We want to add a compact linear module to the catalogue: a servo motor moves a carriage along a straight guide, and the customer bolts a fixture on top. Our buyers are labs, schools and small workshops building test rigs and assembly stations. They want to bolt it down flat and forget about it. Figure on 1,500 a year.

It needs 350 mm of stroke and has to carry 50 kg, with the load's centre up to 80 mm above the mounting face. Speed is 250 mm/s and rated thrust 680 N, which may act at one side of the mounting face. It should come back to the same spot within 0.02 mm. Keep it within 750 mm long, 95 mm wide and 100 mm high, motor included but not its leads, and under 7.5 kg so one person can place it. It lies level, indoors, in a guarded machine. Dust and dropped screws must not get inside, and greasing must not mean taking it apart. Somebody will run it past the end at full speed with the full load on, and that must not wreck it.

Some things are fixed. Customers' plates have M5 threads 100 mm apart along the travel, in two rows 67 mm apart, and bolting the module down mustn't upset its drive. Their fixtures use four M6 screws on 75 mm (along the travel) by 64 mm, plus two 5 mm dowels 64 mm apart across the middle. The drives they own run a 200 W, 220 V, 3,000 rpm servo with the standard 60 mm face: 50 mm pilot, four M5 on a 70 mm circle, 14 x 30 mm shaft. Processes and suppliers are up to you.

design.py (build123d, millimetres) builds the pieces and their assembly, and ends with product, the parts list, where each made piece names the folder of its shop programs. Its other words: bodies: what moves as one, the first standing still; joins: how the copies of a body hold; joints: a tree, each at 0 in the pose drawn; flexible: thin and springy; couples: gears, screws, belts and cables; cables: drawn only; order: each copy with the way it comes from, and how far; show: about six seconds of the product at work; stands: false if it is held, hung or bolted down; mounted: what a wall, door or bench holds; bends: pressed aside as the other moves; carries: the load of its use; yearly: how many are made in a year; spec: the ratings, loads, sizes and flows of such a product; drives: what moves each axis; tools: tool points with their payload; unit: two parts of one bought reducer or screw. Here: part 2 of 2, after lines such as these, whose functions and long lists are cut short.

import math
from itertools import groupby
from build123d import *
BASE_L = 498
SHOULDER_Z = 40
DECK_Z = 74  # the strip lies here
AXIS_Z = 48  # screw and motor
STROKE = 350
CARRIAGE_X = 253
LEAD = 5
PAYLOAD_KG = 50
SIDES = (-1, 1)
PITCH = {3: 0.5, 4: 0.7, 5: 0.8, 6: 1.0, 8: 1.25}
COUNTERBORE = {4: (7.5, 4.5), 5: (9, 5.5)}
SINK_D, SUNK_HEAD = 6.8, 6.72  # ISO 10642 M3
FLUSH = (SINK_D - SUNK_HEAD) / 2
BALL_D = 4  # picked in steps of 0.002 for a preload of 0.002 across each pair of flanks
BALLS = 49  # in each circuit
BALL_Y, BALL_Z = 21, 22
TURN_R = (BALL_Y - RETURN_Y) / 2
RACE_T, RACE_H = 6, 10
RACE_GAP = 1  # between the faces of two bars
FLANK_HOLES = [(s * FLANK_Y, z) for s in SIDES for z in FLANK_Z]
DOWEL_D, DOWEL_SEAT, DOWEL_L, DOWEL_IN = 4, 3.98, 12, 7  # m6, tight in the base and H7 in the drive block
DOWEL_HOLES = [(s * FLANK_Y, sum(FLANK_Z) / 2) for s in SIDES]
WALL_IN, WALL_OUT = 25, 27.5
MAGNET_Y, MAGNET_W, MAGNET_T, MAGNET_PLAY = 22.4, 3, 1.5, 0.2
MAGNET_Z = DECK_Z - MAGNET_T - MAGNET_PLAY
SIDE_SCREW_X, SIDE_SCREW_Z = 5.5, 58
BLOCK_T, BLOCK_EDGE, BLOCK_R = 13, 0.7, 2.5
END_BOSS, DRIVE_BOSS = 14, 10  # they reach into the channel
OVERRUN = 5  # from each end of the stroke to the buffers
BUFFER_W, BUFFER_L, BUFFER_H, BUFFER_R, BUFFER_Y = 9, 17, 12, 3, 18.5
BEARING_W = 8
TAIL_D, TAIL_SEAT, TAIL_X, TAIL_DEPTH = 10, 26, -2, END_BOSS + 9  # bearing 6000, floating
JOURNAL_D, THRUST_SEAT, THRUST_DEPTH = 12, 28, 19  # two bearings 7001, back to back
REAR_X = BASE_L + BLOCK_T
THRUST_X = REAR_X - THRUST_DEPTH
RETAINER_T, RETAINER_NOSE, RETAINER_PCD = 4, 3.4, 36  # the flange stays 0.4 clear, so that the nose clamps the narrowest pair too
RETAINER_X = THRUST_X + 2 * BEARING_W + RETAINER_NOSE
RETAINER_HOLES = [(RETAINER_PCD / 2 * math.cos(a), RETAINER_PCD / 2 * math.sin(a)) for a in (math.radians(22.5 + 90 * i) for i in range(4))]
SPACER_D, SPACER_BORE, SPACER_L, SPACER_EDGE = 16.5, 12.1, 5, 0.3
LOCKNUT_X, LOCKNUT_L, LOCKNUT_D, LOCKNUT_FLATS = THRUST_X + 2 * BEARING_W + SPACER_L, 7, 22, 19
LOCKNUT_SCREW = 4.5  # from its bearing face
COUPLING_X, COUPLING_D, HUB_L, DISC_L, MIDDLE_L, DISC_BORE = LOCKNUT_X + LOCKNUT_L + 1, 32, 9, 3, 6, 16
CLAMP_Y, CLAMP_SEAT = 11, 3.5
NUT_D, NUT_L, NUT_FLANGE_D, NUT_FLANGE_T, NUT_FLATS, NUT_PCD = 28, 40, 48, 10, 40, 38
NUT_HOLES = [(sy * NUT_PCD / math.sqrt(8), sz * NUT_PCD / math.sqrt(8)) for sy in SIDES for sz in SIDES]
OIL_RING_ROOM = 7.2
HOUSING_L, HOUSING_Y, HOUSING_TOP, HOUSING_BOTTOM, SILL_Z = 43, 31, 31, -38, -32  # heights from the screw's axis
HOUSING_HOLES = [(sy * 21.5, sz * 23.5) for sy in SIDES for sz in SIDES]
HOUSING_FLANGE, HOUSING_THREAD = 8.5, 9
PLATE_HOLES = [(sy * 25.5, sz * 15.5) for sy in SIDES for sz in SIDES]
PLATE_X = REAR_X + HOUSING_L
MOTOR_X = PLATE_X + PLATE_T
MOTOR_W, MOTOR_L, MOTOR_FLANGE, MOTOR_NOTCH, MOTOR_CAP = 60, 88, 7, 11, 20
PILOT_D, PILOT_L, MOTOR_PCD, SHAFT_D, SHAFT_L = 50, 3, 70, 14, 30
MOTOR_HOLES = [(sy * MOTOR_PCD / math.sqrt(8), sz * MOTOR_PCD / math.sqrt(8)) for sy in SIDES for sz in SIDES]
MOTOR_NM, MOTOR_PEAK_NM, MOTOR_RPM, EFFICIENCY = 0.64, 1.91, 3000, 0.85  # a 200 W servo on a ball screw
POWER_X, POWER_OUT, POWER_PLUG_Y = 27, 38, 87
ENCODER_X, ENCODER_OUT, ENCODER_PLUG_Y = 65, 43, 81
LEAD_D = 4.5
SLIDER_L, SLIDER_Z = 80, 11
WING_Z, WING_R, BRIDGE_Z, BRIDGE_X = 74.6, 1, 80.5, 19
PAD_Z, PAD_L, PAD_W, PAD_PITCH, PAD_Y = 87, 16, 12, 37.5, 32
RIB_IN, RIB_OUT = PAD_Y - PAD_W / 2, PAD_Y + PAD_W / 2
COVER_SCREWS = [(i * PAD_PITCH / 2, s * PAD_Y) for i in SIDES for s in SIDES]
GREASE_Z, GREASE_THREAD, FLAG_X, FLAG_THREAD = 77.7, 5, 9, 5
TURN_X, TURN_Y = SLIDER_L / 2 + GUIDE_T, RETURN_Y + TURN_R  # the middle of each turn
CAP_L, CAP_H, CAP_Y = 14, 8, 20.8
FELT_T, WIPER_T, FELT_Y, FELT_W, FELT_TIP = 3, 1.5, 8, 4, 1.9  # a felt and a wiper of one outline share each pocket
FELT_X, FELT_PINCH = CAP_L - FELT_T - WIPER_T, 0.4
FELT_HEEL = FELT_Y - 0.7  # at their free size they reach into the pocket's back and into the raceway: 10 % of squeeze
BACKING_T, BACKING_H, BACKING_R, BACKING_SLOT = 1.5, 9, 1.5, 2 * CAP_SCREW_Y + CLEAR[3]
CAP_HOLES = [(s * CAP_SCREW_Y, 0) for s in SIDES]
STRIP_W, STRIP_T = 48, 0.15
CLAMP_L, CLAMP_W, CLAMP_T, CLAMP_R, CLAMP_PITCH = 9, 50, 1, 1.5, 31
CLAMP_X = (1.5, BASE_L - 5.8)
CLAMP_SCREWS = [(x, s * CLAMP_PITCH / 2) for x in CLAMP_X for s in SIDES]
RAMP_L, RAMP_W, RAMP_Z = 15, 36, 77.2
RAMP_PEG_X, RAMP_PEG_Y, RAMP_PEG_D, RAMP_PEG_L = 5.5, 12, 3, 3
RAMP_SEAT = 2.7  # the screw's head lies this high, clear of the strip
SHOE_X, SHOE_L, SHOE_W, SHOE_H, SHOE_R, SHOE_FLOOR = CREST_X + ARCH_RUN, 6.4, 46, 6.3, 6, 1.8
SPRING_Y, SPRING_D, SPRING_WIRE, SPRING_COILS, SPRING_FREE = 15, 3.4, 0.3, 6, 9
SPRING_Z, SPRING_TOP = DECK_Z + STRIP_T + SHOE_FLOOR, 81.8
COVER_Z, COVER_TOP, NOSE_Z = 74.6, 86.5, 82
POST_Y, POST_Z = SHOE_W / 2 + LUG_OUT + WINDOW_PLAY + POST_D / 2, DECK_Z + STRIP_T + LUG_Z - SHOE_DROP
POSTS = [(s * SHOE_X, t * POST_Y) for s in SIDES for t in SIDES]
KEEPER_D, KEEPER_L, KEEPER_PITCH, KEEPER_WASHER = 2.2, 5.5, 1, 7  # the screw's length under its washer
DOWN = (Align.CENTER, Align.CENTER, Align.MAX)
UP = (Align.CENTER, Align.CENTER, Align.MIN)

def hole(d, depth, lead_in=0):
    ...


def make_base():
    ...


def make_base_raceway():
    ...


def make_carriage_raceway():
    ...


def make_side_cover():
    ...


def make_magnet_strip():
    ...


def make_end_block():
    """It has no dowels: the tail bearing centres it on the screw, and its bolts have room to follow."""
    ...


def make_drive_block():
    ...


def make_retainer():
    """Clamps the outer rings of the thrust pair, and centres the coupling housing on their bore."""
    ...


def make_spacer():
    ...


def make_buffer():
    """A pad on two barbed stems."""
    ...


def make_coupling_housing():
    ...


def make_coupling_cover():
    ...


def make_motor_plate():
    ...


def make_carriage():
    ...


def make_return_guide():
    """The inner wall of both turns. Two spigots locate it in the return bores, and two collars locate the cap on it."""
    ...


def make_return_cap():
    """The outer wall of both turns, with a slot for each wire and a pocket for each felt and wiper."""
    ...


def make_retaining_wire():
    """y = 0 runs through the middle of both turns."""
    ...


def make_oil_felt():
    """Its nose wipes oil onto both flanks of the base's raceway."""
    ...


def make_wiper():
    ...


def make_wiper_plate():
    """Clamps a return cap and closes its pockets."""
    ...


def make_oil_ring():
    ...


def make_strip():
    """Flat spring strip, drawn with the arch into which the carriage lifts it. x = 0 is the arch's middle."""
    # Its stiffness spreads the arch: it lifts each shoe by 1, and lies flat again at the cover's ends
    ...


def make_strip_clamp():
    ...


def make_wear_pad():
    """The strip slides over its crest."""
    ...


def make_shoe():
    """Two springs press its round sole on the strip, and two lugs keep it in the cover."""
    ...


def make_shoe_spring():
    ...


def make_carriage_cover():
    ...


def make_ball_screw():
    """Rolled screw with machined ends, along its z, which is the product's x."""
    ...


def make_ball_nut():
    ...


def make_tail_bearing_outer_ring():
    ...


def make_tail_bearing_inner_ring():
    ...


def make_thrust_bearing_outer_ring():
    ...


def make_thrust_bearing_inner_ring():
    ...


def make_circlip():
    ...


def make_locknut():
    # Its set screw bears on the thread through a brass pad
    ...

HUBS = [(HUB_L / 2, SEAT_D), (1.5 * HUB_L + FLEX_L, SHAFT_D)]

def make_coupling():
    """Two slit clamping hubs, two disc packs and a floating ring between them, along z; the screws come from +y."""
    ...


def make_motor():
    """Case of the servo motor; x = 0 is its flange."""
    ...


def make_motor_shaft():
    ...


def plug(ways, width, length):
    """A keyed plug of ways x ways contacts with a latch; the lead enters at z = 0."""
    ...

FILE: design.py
def make_power_plug():
    return plug(2, 11, 20)


def make_encoder_plug():
    return plug(3, 15, 19)


def make_grease_nipple():
    with BuildPart() as part:
        with BuildSketch():
            RegularPolygon(2.75, 6, major_radius=False)
        extrude(amount=2)
        Cylinder(2, 3.5, align=DOWN)
        with Locations((0, 0, 2)):
            hole(1.2, 5.5, 1.2)
    return part.part


HEADS = {"cap": {3: (5.5, 3), 4: (7, 4), 5: (8.5, 5)}, "button": {3: (5.7, 1.65)}, "sunk": {3: (SUNK_HEAD, 1.86)}}
KEYS = {"cap": {3: 2.5, 4: 3, 5: 4}, "button": {3: 2}, "sunk": {3: 2}, "set": {3: 1.5, 8: 4}}


def make_screw(kind, m, length):
    d, high = HEADS.get(kind, {}).get(m, (m, 0))
    with BuildPart() as part:
        Cylinder(m / 2, length, align=DOWN)
        chamfer(part.edges().group_by(Axis.Z)[0], 0.12 * m)
        if kind == "cap":
            Cylinder(d / 2, high, align=UP)
            chamfer(part.edges().group_by(Axis.Z)[-1], 0.08 * m)
        elif kind == "button":
            with BuildSketch(Plane.XZ):
                with BuildLine():
                    Polyline((0.45 * m, high), (0, high), (0, 0), (d / 2, 0), (d / 2, 0.25))
                    RadiusArc((0.45 * m, high), (d / 2, 0.25), m)
                make_face()
            revolve(axis=Axis.Z)
        elif kind == "sunk":
            Cone(m / 2, d / 2, high, align=DOWN)
        with BuildSketch(Plane.XY.offset(0 if kind == "sunk" else high)):
            RegularPolygon(KEYS[kind][m] / 2, 6, major_radius=False)
        extrude(amount=-(0.55 if kind == "cap" else 0.38) * m, mode=Mode.SUBTRACT)
    return part.part


def make_shoe_screw():
    """Thread-forming pan head screw; z = 0 is the bearing face of its captive washer."""
    with BuildPart() as part:
        Cylinder(KEEPER_D / 2, KEEPER_L, align=DOWN)
        chamfer(part.edges().group_by(Axis.Z)[0], 0.3)
        Cylinder(KEEPER_WASHER / 2, 0.5, align=UP)
        Cylinder(2, 2.1, align=UP)
        fillet(part.edges().group_by(Axis.Z)[-1], 0.8)
        with BuildSketch(Plane.XY.offset(2.1)):
            RegularPolygon(0.85, 6)
        extrude(amount=-1, mode=Mode.SUBTRACT)
    return part.part


def make_dowel():
    with BuildPart() as part:
        Cylinder(DOWEL_D / 2, DOWEL_L, align=UP)
        chamfer(part.edges().filter_by(GeomType.CIRCLE), 0.4)
    return part.part


def make_ball():
    with BuildPart() as part:
        Sphere(BALL_D / 2)
    return part.part


def circuit():
    """(x, y) of each ball on one side: loaded row, turn, return bore, turn."""
    half_lap = 2 * TURN_X + math.pi * TURN_R
    places = []
    for i in range(BALLS):
        lap, s = divmod(BALL_D / 2 + 2 * half_lap * i / BALLS, half_lap)
        turned = max(s - 2 * TURN_X, 0) / TURN_R
        way = -1 if lap % 2 else 1
        places.append((way * (min(s, 2 * TURN_X) - TURN_X + TURN_R * math.sin(turned)), TURN_Y + way * TURN_R * math.cos(turned)))
    return places


BALL_PLACES = [(x, s * y) for s in SIDES for x, y in circuit()]


def along_x(x, y=0, z=AXIS_Z, way=1):
    """Stands a part's z along the travel, with its y upward."""
    return Plane((x, y, z), x_dir=(0, way, 0), z_dir=(way, 0, 0)).location


def along_y(x, y, z, way):
    return Plane((x, y, z), x_dir=(1, 0, 0), z_dir=(0, way, 0)).location


def turned(way):
    return Rot(0, 0, 0 if way > 0 else 180)


if __name__ == "__main__":
    base_raceway, carriage_raceway, side_cover, magnet = make_base_raceway(), make_carriage_raceway(), make_side_cover(), make_magnet_strip()
    cap, felt, ball, pad, shoe, spring = make_return_cap(), make_oil_felt(), make_ball(), make_wear_pad(), make_shoe(), make_shoe_spring()
    clamp, buffer, dowel, nipple, oil_ring = make_strip_clamp(), make_buffer(), make_dowel(), make_grease_nipple(), make_oil_ring()
    thrust_outer, thrust_inner = make_thrust_bearing_outer_ring(), make_thrust_bearing_inner_ring()
    m3x10, m3x22, m4x16, m5x16, m5x20 = (make_screw("cap", m, length) for m, length in ((3, 10), (3, 22), (4, 16), (5, 16), (5, 20)))
    guide, wire, wiper, wiper_plate = make_return_guide(), make_retaining_wire(), make_wiper(), make_wiper_plate()
    sunk, button, shoe_screw = make_screw("sunk", 3, 8), make_screw("button", 3, 6), make_shoe_screw()
    here = Pos(CARRIAGE_X, 0, 0)
    assembly = Compound(children=[
        Location((0, 0, 0)) * make_base(),  # Base-1
        *[along_y(BASE_L / 2, s * (BALL_Y + RACE_GAP / 2), BALL_Z, -s) * base_raceway for s in SIDES],  # Base raceway
        *[Pos(BASE_L / 2, 0, 0) * turned(s) * side_cover for s in SIDES],  # Side cover
        *[Pos(BASE_L / 2, s * MAGNET_Y, MAGNET_Z) * magnet for s in SIDES],  # Magnet strip
        *[along_y(x, s * (WALL_OUT - FLUSH), SIDE_SCREW_Z, s) * sunk for x in (SIDE_SCREW_X, BASE_L - SIDE_SCREW_X) for s in SIDES],  # Side cover screw
        *[along_x(BASE_L - DOWEL_IN, y, z) * dowel for y, z in DOWEL_HOLES],  # Dowel
        Location((0, 0, 0)) * make_end_block(),  # End block-1
        *[along_x(COUNTERBORE[4][1] - BLOCK_T, y, z, -1) * m4x16 for y, z in FLANK_HOLES],  # End block screw
        Location((BASE_L, 0, 0)) * make_drive_block(),  # Drive block-1
        *[along_x(REAR_X - COUNTERBORE[5][1], y, z) * m5x16 for y, z in FLANK_HOLES],  # Drive block screw
        *[along_x(x, s * BUFFER_Y, way=way) * buffer for x, way in ((END_BOSS, 1), (BASE_L - DRIVE_BOSS, -1)) for s in SIDES],  # Buffer
        along_x(0) * make_ball_screw(),  # Ball screw-1
        along_x(TAIL_X) * make_tail_bearing_outer_ring(),  # Tail bearing outer ring-1
        along_x(TAIL_X) * make_tail_bearing_inner_ring(),  # Tail bearing inner ring-1
        along_x(TAIL_X - 1) * make_circlip(),  # Circlip-1
        *[along_x(THRUST_X + i * BEARING_W) * thrust_outer for i in range(2)],  # Thrust bearing outer ring
        *[along_x(THRUST_X + i * BEARING_W) * thrust_inner for i in range(2)],  # Thrust bearing inner ring
        along_x(RETAINER_X) * make_retainer(),  # Retainer-1
        *[along_x(RETAINER_X + RETAINER_T, y, AXIS_Z + z) * m3x10 for y, z in RETAINER_HOLES],  # Retainer screw
        along_x(LOCKNUT_X - SPACER_L) * make_spacer(),  # Spacer-1
        along_x(LOCKNUT_X) * make_locknut(),  # Locknut-1
        Location((LOCKNUT_X + LOCKNUT_SCREW, 0, AXIS_Z + JOURNAL_D / 2 + 4)) * make_screw("set", 3, 4),  # Locknut set screw-1
        along_x(COUPLING_X) * make_coupling(),  # Coupling-1
        *[Pos(COUPLING_X + z, CLAMP_Y, AXIS_Z + CLAMP_SEAT) * m3x10 for z, _ in HUBS],  # Coupling screw
        Location((REAR_X, 0, AXIS_Z)) * make_coupling_housing(),  # Coupling housing-1
        *[along_x(REAR_X + HOUSING_FLANGE, y, AXIS_Z + z) * m5x16 for y, z in HOUSING_HOLES],  # Housing screw
        Location((REAR_X + HOUSING_L / 2, 0, AXIS_Z)) * make_coupling_cover(),  # Coupling cover-1
        *[along_y(REAR_X + HOUSING_L / 2, s * HOUSING_Y, AXIS_Z, s) * button for s in SIDES],  # Coupling cover screw
        Location((PLATE_X, 0, AXIS_Z)) * make_motor_plate(),  # Motor plate-1
        *[along_x(MOTOR_X - COUNTERBORE[4][1], y, AXIS_Z + z) * m4x16 for y, z in PLATE_HOLES],  # Motor plate screw
        Location((MOTOR_X, 0, AXIS_Z)) * make_motor(),  # Motor-1
        along_x(MOTOR_X) * make_motor_shaft(),  # Motor shaft-1
        *[along_x(MOTOR_X + MOTOR_FLANGE, y, AXIS_Z + z) * m5x16 for y, z in MOTOR_HOLES],  # Motor screw
        along_y(MOTOR_X + POWER_X, POWER_PLUG_Y, AXIS_Z, 1) * make_power_plug(),  # Power plug-1
        along_y(MOTOR_X + ENCODER_X, ENCODER_PLUG_Y, AXIS_Z, 1) * make_encoder_plug(),  # Encoder plug-1
        here * make_carriage(),  # Carriage-1
        *[along_y(CARRIAGE_X, s * (BALL_Y - RACE_GAP / 2), BALL_Z, s) * carriage_raceway for s in SIDES],  # Carriage raceway
        *[here * Pos(x, y, BALL_Z) * ball for x, y in BALL_PLACES],  # Ball
        *[here * turned(s) * Pos(TURN_X, 0, BALL_Z) * guide for s in SIDES],  # Return guide
        *[here * turned(s) * Pos(0, TURN_Y, BALL_Z) * wire for s in SIDES],  # Retaining wire
        *[here * turned(s) * Pos(TURN_X, 0, BALL_Z) * cap for s in SIDES],  # Return cap
        *[here * turned(s) * along_x(TURN_X + FELT_X, 0, BALL_Z) * turned(t) * Pos(FELT_HEEL, 0, 0) * felt for s in SIDES for t in SIDES],  # Oil felt
        *[here * turned(s) * along_x(TURN_X + FELT_X + FELT_T, 0, BALL_Z) * turned(t) * Pos(FELT_HEEL, 0, 0) * wiper for s in SIDES for t in SIDES],  # Wiper
        *[here * along_x(s * (TURN_X + CAP_L), 0, BALL_Z, s) * wiper_plate for s in SIDES],  # Wiper plate
        *[here * along_x(s * (TURN_X + CAP_L + BACKING_T), y, BALL_Z, s) * m3x22 for s in SIDES for y, _ in CAP_HOLES],  # Return cap screw
        here * along_x(SLIDER_L / 2, way=-1) * make_ball_nut(),  # Ball nut-1
        *[here * along_x(SLIDER_L / 2 + NUT_FLANGE_T, y, AXIS_Z + z) * m5x20 for y, z in NUT_HOLES],  # Ball nut screw
        *[here * along_x(SLIDER_L / 2 - NUT_L - OIL_RING_ROOM / 2, way=s) * oil_ring for s in SIDES],  # Oil ring
        here * Pos(0, 0, SLIDER_Z) * Rot(180, 0, 0) * make_screw("set", 8, 6),  # Gallery plug-1
        *[along_y(CARRIAGE_X, s * RIB_OUT, GREASE_Z, s) * nipple for s in SIDES],  # Grease nipple
        *[here * turned(s) * Pos(BRIDGE_X, 0, RAMP_Z) * pad for s in SIDES],  # Wear pad
        *[here * Pos(s * (BRIDGE_X + RAMP_PEG_X), 0, RAMP_Z + RAMP_SEAT - FLUSH) * sunk for s in SIDES],  # Wear pad screw
        here * Pos(0, 0, DECK_Z) * make_strip(),  # Strip-1
        *[Pos(x, 0, DECK_Z + STRIP_T) * clamp for x in CLAMP_X],  # Strip clamp
        *[Pos(x, y, DECK_Z + STRIP_T + CLAMP_T) * button for x, y in CLAMP_SCREWS],  # Strip clamp screw
        *[here * Pos(s * SHOE_X, 0, DECK_Z + STRIP_T) * shoe for s in SIDES],  # Shoe
        *[here * Pos(s * SHOE_X, t * SPRING_Y, SPRING_Z) * spring for s in SIDES for t in SIDES],  # Shoe spring
        *[here * Pos(x, y, POST_Z) * Rot(180, 0, 0) * shoe_screw for x, y in POSTS],  # Shoe screw
        here * make_carriage_cover(),  # Carriage cover-1
        *[here * Pos(x, y, COVER_TOP - FLUSH) * sunk for x, y in COVER_SCREWS],  # Carriage cover screw
    ])


def copies(name, count, first=1):
    return [f"{name}-{i}" for i in range(first, first + count)]


def made(folder, material, finish, **more):
    return {"folder": folder, "material": material, "finish": finish, **more}


def female(d, pitch, start, end):
    return {"male": False, "d": d, "pitch": pitch, "from": start, "to": end}


def put(names, way, travel):
    return {"put": [names] if isinstance(names, str) else names, "from": way, "travel": travel}


def load_balls(test, way, travel):
    """Steps that put in the balls at the places which pass the test, one at a time in each circuit."""
    chosen = sorted((x * (way[0] or 1), i % BALLS, i) for i, (x, y) in enumerate(BALL_PLACES) if test(x, y))
    return [put([f"Ball-{i + 1}" for *_, i in pair], way, travel) for _, pair in groupby(chosen, key=lambda c: c[1])]


TO_MOTOR, TO_TAIL, ABOVE, BELOW = [1, 0, 0], [-1, 0, 0], [0, 0, 1], [0, 0, -1]
TRAVEL = [END_BOSS + BUFFER_H + OVERRUN + SLIDER_L / 2 + x - CARRIAGE_X for x in (0, STROKE)]
THRUST, PEAK_THRUST = (int(2 * math.pi * torque * EFFICIENCY / LEAD * 1000) for torque in (MOTOR_NM, MOTOR_PEAK_NM))
MOTOR = "AC servo motor, 60 mm frame, 220 V 200 W 3000 rpm, with 17-bit absolute encoder"
BALL_SCREW = "rolled ball screw SFU1605 C7, ends machined, with flanged nut, lube port in the flange's face"
THRUST_BEARING = "angular contact ball bearing 7001 DB, 12 x 28 x 8"
EXTRUDED, PLATE, ACETAL = "aluminium 6063-T6", "aluminium 6061-T6", "acetal (POM)"

product = {
    "name": "Embedded-guide linear module 82, stroke 350",
    "yearly": 1500,
    "pieces": {
        "Base": made("base", EXTRUDED, "aluminium"),
        "Base raceway": made("base_raceway", "bearing steel 100Cr6", "steel"),
        "Side cover": made("side_cover", EXTRUDED, "aluminium"),
        "End block": made("end_block", PLATE, "aluminium"),
        "Drive block": made("drive_block", PLATE, "aluminium"),
        "Buffer": made("buffer", "TPU", "#d9822b plastic"),
        "Retainer": made("retainer", "steel C45", "blackened steel"),
        "Spacer": made("spacer", "steel C45", "blackened steel"),
        "Coupling housing": made("coupling_housing", EXTRUDED, "aluminium"),
        "Coupling cover": made("coupling_cover", "aluminium 5052-H32", "#262626 paint"),
        "Motor plate": made("motor_plate", PLATE, "aluminium"),
        "Carriage": made("carriage", EXTRUDED, "aluminium"),
        "Carriage raceway": made("carriage_raceway", "bearing steel 100Cr6", "steel"),
        "Return guide": made("return_guide", ACETAL, "#2b5fa8 plastic"),
        "Return cap": made("return_cap", ACETAL, "#2b5fa8 plastic"),
        "Retaining wire": made("retaining_wire", "stainless spring steel 301", "stainless steel"),
        "Oil felt": made("oil_felt", "felt", "felt"),
        "Wiper": made("wiper", "rubber NBR", "black rubber"),
        "Wiper plate": made("wiper_plate", "stainless steel 304", "stainless steel"),
        "Oil ring": made("oil_ring", "felt", "felt"),
        "Wear pad": made("wear_pad", ACETAL, "white plastic"),
        "Strip": made("strip", "stainless spring steel 301", "stainless steel", flexible=True),  # hard-rolled, so that the magnets hold it
        "Strip clamp": made("strip_clamp", "stainless steel 304", "stainless steel"),
        "Shoe": made("shoe", ACETAL, "white plastic"),
        "Shoe spring": made("shoe_spring", "stainless steel 304", "stainless steel"),
        "Carriage cover": made("carriage_cover", ACETAL, "#262626 plastic"),
        "Motor": {"bought": MOTOR, "finish": "#262626 paint", "grams": 750},
        "Motor shaft": {"bought": MOTOR, "finish": "steel", "grams": 270},
        "Power plug": {"bought": "4-pole motor plug, 600 V 9 A", "finish": "#262626 plastic", "material": "PA6", "grams": 4},
        "Encoder plug": {"bought": "9-pole encoder plug", "finish": "#262626 plastic", "material": "PA6", "grams": 6},
        "Ball screw": {"bought": BALL_SCREW, "finish": "steel", "grams": 690,
                       "threads": [{"male": True, "d": JOURNAL_D, "pitch": 1, "from": [0, 0, LOCKNUT_X - 3], "to": [0, 0, COUPLING_X - 0.5]}]},
        "Ball nut": {"bought": BALL_SCREW, "finish": "steel", "grams": 220},
        "Thrust bearing outer ring": {"bought": THRUST_BEARING, "finish": "steel", "grams": 15},
        "Thrust bearing inner ring": {"bought": THRUST_BEARING, "finish": "steel", "grams": 7},
        "Tail bearing outer ring": {"bought": "BEARING 6000"},
        "Tail bearing inner ring": {"bought": "BEARING 6000"},
        "Circlip": {"bought": "circlip DIN 471 10 x 1", "finish": "blackened steel", "material": "spring steel", "flexible": True},
        "Locknut": {"bought": "bearing locknut M12 x 1", "finish": "blackened steel", "grams": 14,
                    "threads": [female(JOURNAL_D, 1, [0, 0, 0], [0, 0, LOCKNUT_L]), female(3, PITCH[3], [0, LOCKNUT_D / 2, LOCKNUT_SCREW], [0, JOURNAL_D / 2, LOCKNUT_SCREW])]},
        "Coupling": {"bought": "clamping double-disc coupling 32 x 30, bores 10 and 14, 3 N m rated, 6 N m peak", "finish": "aluminium", "grams": 48,
                     "threads": [female(3, PITCH[3], [CLAMP_Y, -0.5, z], [CLAMP_Y, -10, z]) for z, _ in HUBS]},
        "Magnet strip": {"bought": "rubber-bonded ferrite magnet strip 3 x 1.5", "finish": "black rubber", "grams": 8},
        "Grease nipple": {"bought": "flush grease nipple M4", "finish": "steel", "material": "steel",
                          "threads": [{"male": True, "d": 4, "pitch": PITCH[4], "from": [0, 0, 0], "to": [0, 0, -3.5]}]},
        "Ball": {"bought": f"BALL {BALL_D}"},  # ISO 3290 grade 10
        "Dowel": {"bought": f"ISO2338 {DOWEL_D}x{DOWEL_L}"},
        "Gallery plug": {"bought": "ISO4026 M8x6"},
        "Locknut set screw": {"bought": "ISO4026 M3x4"},
        "Side cover screw": {"bought": "ISO10642 M3x8", "finish": "stainless steel"},
        "Carriage cover screw": {"bought": "ISO10642 M3x8", "finish": "stainless steel"},
        "Shoe screw": {"bought": "thread-forming screw for plastics 2.2 x 6, Torx pan head, with captive washer 7", "finish": "zinc steel", "material": "steel",
                       "threads": [{"male": True, "d": KEEPER_D, "pitch": -KEEPER_PITCH, "from": [0, 0, 0], "to": [0, 0, -KEEPER_L]}]},
        "Wear pad screw": {"bought": "ISO10642 M3x8", "finish": "stainless steel"},
        "Strip clamp screw": {"bought": "ISO7380 M3x6", "finish": "stainless steel"},
        "Coupling cover screw": {"bought": "ISO7380 M3x6", "finish": "blackened steel"},
        "Retainer screw": {"bought": "ISO4762 M3x10"},
        "Coupling screw": {"bought": "ISO4762 M3x10"},
        "Return cap screw": {"bought": "ISO4762 M3x22"},
        "End block screw": {"bought": "ISO4762 M4x16", "finish": "zinc steel"},
        "Motor plate screw": {"bought": "ISO4762 M4x16"},
        "Drive block screw": {"bought": "ISO4762 M5x16", "finish": "zinc steel"},
        "Housing screw": {"bought": "ISO4762 M5x16"},
        "Motor screw": {"bought": "ISO4762 M5x16", "finish": "zinc steel"},
        "Ball nut screw": {"bought": "ISO4762 M5x20"},
    },
    "bodies": {
        "frame": ["Base-1"],
        "carriage": ["Carriage-1", "Ball nut-1", *copies("Oil ring", 2), "Gallery plug-1", "Carriage cover-1", *copies("Carriage raceway", 2), *copies("Ball", 2 * BALLS),
                     *copies("Return guide", 2), *copies("Retaining wire", 2), *copies("Return cap", 2), *copies("Oil felt", 4), *copies("Return cap screw", 4), *copies("Ball nut screw", 4), *copies("Grease nipple", 2),
                     *copies("Wiper", 4), *copies("Wiper plate", 2), *copies("Wear pad", 2), *copies("Wear pad screw", 2), *copies("Shoe", 2), *copies("Shoe spring", 4),
                     *copies("Shoe screw", 4), *copies("Carriage cover screw", 4)],
        "screw": ["Ball screw-1", "Tail bearing inner ring-1", "Circlip-1", *copies("Thrust bearing inner ring", 2), "Spacer-1", "Locknut-1", "Locknut set screw-1",
                  "Coupling-1", *copies("Coupling screw", 2), "Motor shaft-1"],
    },
    "joins": [
        # A raceway bar is gripped on two faces, like a key, and shut in at both ends
        *[[c, "Base-1", "press"] for c in copies("Base raceway", 2) + copies("Dowel", 2)],
        *[[c, "Carriage-1", "press"] for c in copies("Carriage raceway", 2)],
        *[[f"Magnet strip-{i}", f"Side cover-{i}", "glue"] for i in (1, 2)],
        *[[c, "End block-1", "press"] for c in copies("Buffer", 2)],
        *[[c, "Drive block-1", "press"] for c in copies("Buffer", 2, 3)],
        *[[c, "Ball screw-1", "press"] for c in ["Tail bearing inner ring-1", *copies("Thrust bearing inner ring", 2)]],
        ["Circlip-1", "Ball screw-1", "snap"],
        ["Coupling-1", "Ball screw-1", "clamp"], ["Coupling-1", "Motor shaft-1", "clamp"],
    ],
    "joints": [
        {"name": "X", "type": "slide", "on": "frame", "moves": "carriage", "at": [CARRIAGE_X, 0, BALL_Z], "axis": TO_MOTOR, "range": TRAVEL},
        {"name": "screw", "type": "hinge", "on": "frame", "moves": "screw", "at": [THRUST_X + BEARING_W, 0, AXIS_Z], "axis": TO_MOTOR},
    ],
    "couples": [{"follows": "screw", "drive": "X", "ratio": -360 / LEAD, "between": ["Ball screw-1", "Ball nut-1"], "unit": True}],
    # For level use: a ball screw runs back, so an upright axis needs a motor with a brake. The machine's guard covers the carriage's path.
    "drives": [{"joint": "X", "by": ["Motor-1", "Motor shaft-1"], "rated": THRUST, "peak": PEAK_THRUST, "speed": MOTOR_RPM / 60 * LEAD, "brake": False}],
    "tools": [{"on": "Carriage-1", "at": [CARRIAGE_X, 0, PAD_Z], "payload_kg": PAYLOAD_KG}],
    "bends": [["Strip-1", c] for c in ["Carriage-1", "Carriage cover-1", *copies("Wear pad", 2), *copies("Wear pad screw", 2), *copies("Shoe", 2)]],
    # The servo drive stands in a cabinet on 220 V AC behind a 6 A breaker, and trips on overload; the stop button there opens its safe-torque-off input.
    # Motor rail: 220 V, three phases from the drive, 1.6 A rated and 4.9 A peak; U, V, W and earth, 4 x 0.5 mm2, by the power plug and the front lead.
    # That earth is fixed to the motor's case, the only metal round live parts; a serrated washer under one of the user's mounting bolts earths the anodised frame.
    # Encoder rail: 5 V 0.2 A from the drive, with the serial pair, backup battery and shield, by the encoder plug and the rear lead.
    # The absolute encoder gives home and travel limits; this version has no brake, fan or sensors.
    "cables": [{"d": LEAD_D, "finish": "black rubber", "through": [["frame", [MOTOR_X + x, y, AXIS_Z], [0, 1, 0]] for y in (out + 4, end)]}
               for x, out, end in ((POWER_X, POWER_OUT, POWER_PLUG_Y), (ENCODER_X, ENCODER_OUT, ENCODER_PLUG_Y))],
    "order": [
        {"put": ["Base-1"]},
        *[{"put": [f"Base raceway-{i + 1}"], "path": [[0, -s * 2 * RACE_T, 0], [0, 0, SHOULDER_Z]]} for i, s in enumerate(SIDES)],
        # Base and carriage each go to the grinder as soon as their two bars are in, and are washed before anything else is fitted
        put(copies("Dowel", 2), TO_MOTOR, 15),
        {"group": "carriage", "steps": [
            {"put": ["Carriage-1"]},
            *[put(f"Carriage raceway-{i + 1}", [0, s, 0], 30) for i, s in enumerate(SIDES)],
            put("Gallery plug-1", BELOW, 15),
            *[put(f"Grease nipple-{i + 1}", [0, s, 0], 10) for i, s in enumerate(SIDES)],
            put(copies("Wear pad", 2), ABOVE, 20), put(copies("Wear pad screw", 2), ABOVE, 20),
            *[put(f"Return guide-{i + 1}", [s, 0, 0], 10) for i, s in enumerate(SIDES)],
            # The balls are set in grease; from the next steps on, wires and caps keep them in the carriage
            *load_balls(lambda x, y: abs(x) <= TURN_X and abs(y) < TURN_Y, TO_MOTOR, SLIDER_L + 15),
            *[step for s in SIDES for step in load_balls(lambda x, y: abs(x) <= TURN_X and s * y > TURN_Y, [0, s, 0], 25)],
            *[step for s in SIDES for step in load_balls(lambda x, y: s * x > TURN_X, [s, 0, 0], 15)],
            put(copies("Retaining wire", 2), BELOW, 15),
            *[step for i, s in enumerate(SIDES) for step in (
                put(f"Return cap-{i + 1}", [s, 0, 0], 20), put(copies("Oil felt", 2, 2 * i + 1), [s, 0, 0], 10), put(copies("Wiper", 2, 2 * i + 1), [s, 0, 0], 10),
                put(f"Wiper plate-{i + 1}", [s, 0, 0], 10), put(copies("Return cap screw", 2, 2 * i + 1), [s, 0, 0], 30))],
            put("Oil ring-1", TO_MOTOR, 70), put("Oil ring-2", TO_MOTOR, 70),
            put(["Ball screw-1", "Ball nut-1"], TO_MOTOR, 340),
            put(copies("Ball nut screw", 4), TO_MOTOR, 25)]},  # left loose for now
        put("@carriage", TO_TAIL, BASE_L + 50),
        {"group": "drive block", "steps": [{"put": ["Drive block-1"]}, put(copies("Buffer", 2, 3), TO_TAIL, 10)]},
        put("@drive block", TO_MOTOR, 80),
        put(copies("Drive block screw", 4), TO_MOTOR, 25),
        *[put([f"Thrust bearing outer ring-{i}", f"Thrust bearing inner ring-{i}"], TO_MOTOR, 50) for i in (1, 2)],
        put("Retainer-1", TO_MOTOR, 35), put(copies("Retainer screw", 4), TO_MOTOR, 25),
        put("Spacer-1", TO_MOTOR, 35), put("Locknut-1", TO_MOTOR, 25), put("Locknut set screw-1", ABOVE, 15),
        # The nut's screws are tightened through the key holes with the carriage at the drive end, then the end block's with it at the far end
        put(["Tail bearing outer ring-1", "Tail bearing inner ring-1"], TO_TAIL, 20), put("Circlip-1", TO_TAIL, 10),
        {"group": "end block", "steps": [{"put": ["End block-1"]}, put(copies("Buffer", 2), TO_MOTOR, 10)]},
        put("@end block", TO_TAIL, 35),
        put(copies("End block screw", 4), TO_TAIL, 25),

        *[step for i, s in enumerate(SIDES, 1) for step in (
            {"group": f"side cover {i}", "steps": [{"put": [f"Side cover-{i}"]}, put(f"Magnet strip-{i}", ABOVE, 10)]},
            put(f"@side cover {i}", [0, s, 0], 30), put([f"Side cover screw-{i}", f"Side cover screw-{i + 2}"], [0, s, 0], 15))],
        put("Strip-1", ABOVE, 20), put("Strip clamp-2", ABOVE, 15), put(copies("Strip clamp screw", 2, 3), ABOVE, 15),
        {"group": "cover", "steps": [{"put": ["Carriage cover-1"]}, put(copies("Shoe spring", 4), BELOW, 15), put(copies("Shoe", 2), BELOW, 15), put(copies("Shoe screw", 4), BELOW, 15)]},
        put("@cover", ABOVE, 20), put(copies("Carriage cover screw", 4), ABOVE, 15),
        # The cover has formed the strip's arch; one run from end to end settles the strip before its far end is clamped
        put("Strip clamp-1", ABOVE, 15), put(copies("Strip clamp screw", 2), ABOVE, 15),
        put("Coupling-1", TO_MOTOR, 20),
        put("Coupling housing-1", TO_MOTOR, 50), put(copies("Housing screw", 4), TO_MOTOR, 55),
        put("Motor plate-1", TO_MOTOR, 10), put(copies("Motor plate screw", 4), TO_MOTOR, 25),
        put(["Motor-1", "Motor shaft-1", "Power plug-1", "Encoder plug-1"], TO_MOTOR, 40), put(copies("Motor screw", 4), TO_MOTOR, MOTOR_L + 15),
        put(copies("Coupling screw", 2), ABOVE, 45),  # they come in the coupling, and are only tightened now, through the window
        put("Coupling cover-1", ABOVE, 70),
        *[put(f"Coupling cover screw-{i + 1}", [0, s, 0], 15) for i, s in enumerate(SIDES)],
    ],
    "show": [{"move": {"X": TRAVEL[1]}, "seconds": 1.3}, {"move": {"X": TRAVEL[0]}, "seconds": 2.2}, {"move": {"X": TRAVEL[0] / 2}, "seconds": 0.9}, {"move": {"X": 0}, "seconds": 1.2}],
    "carries": [{"on": ["Carriage-1"], "newtons": round(PAYLOAD_KG * 9.81)}],
    "stands": False,
    "mounted": ["Base-1"],
    "spec": {
        "grams": 6600,
        "volts": 220, "watts": 200,
        "mates": [["Motor plate-1", f"PCD {MOTOR_PCD}"]],
        "loads": [{"on": "Carriage-1", "newtons": THRUST, "way": TO_MOTOR, "at": [CARRIAGE_X, PAD_Y, PAD_Z]}],
    },
}
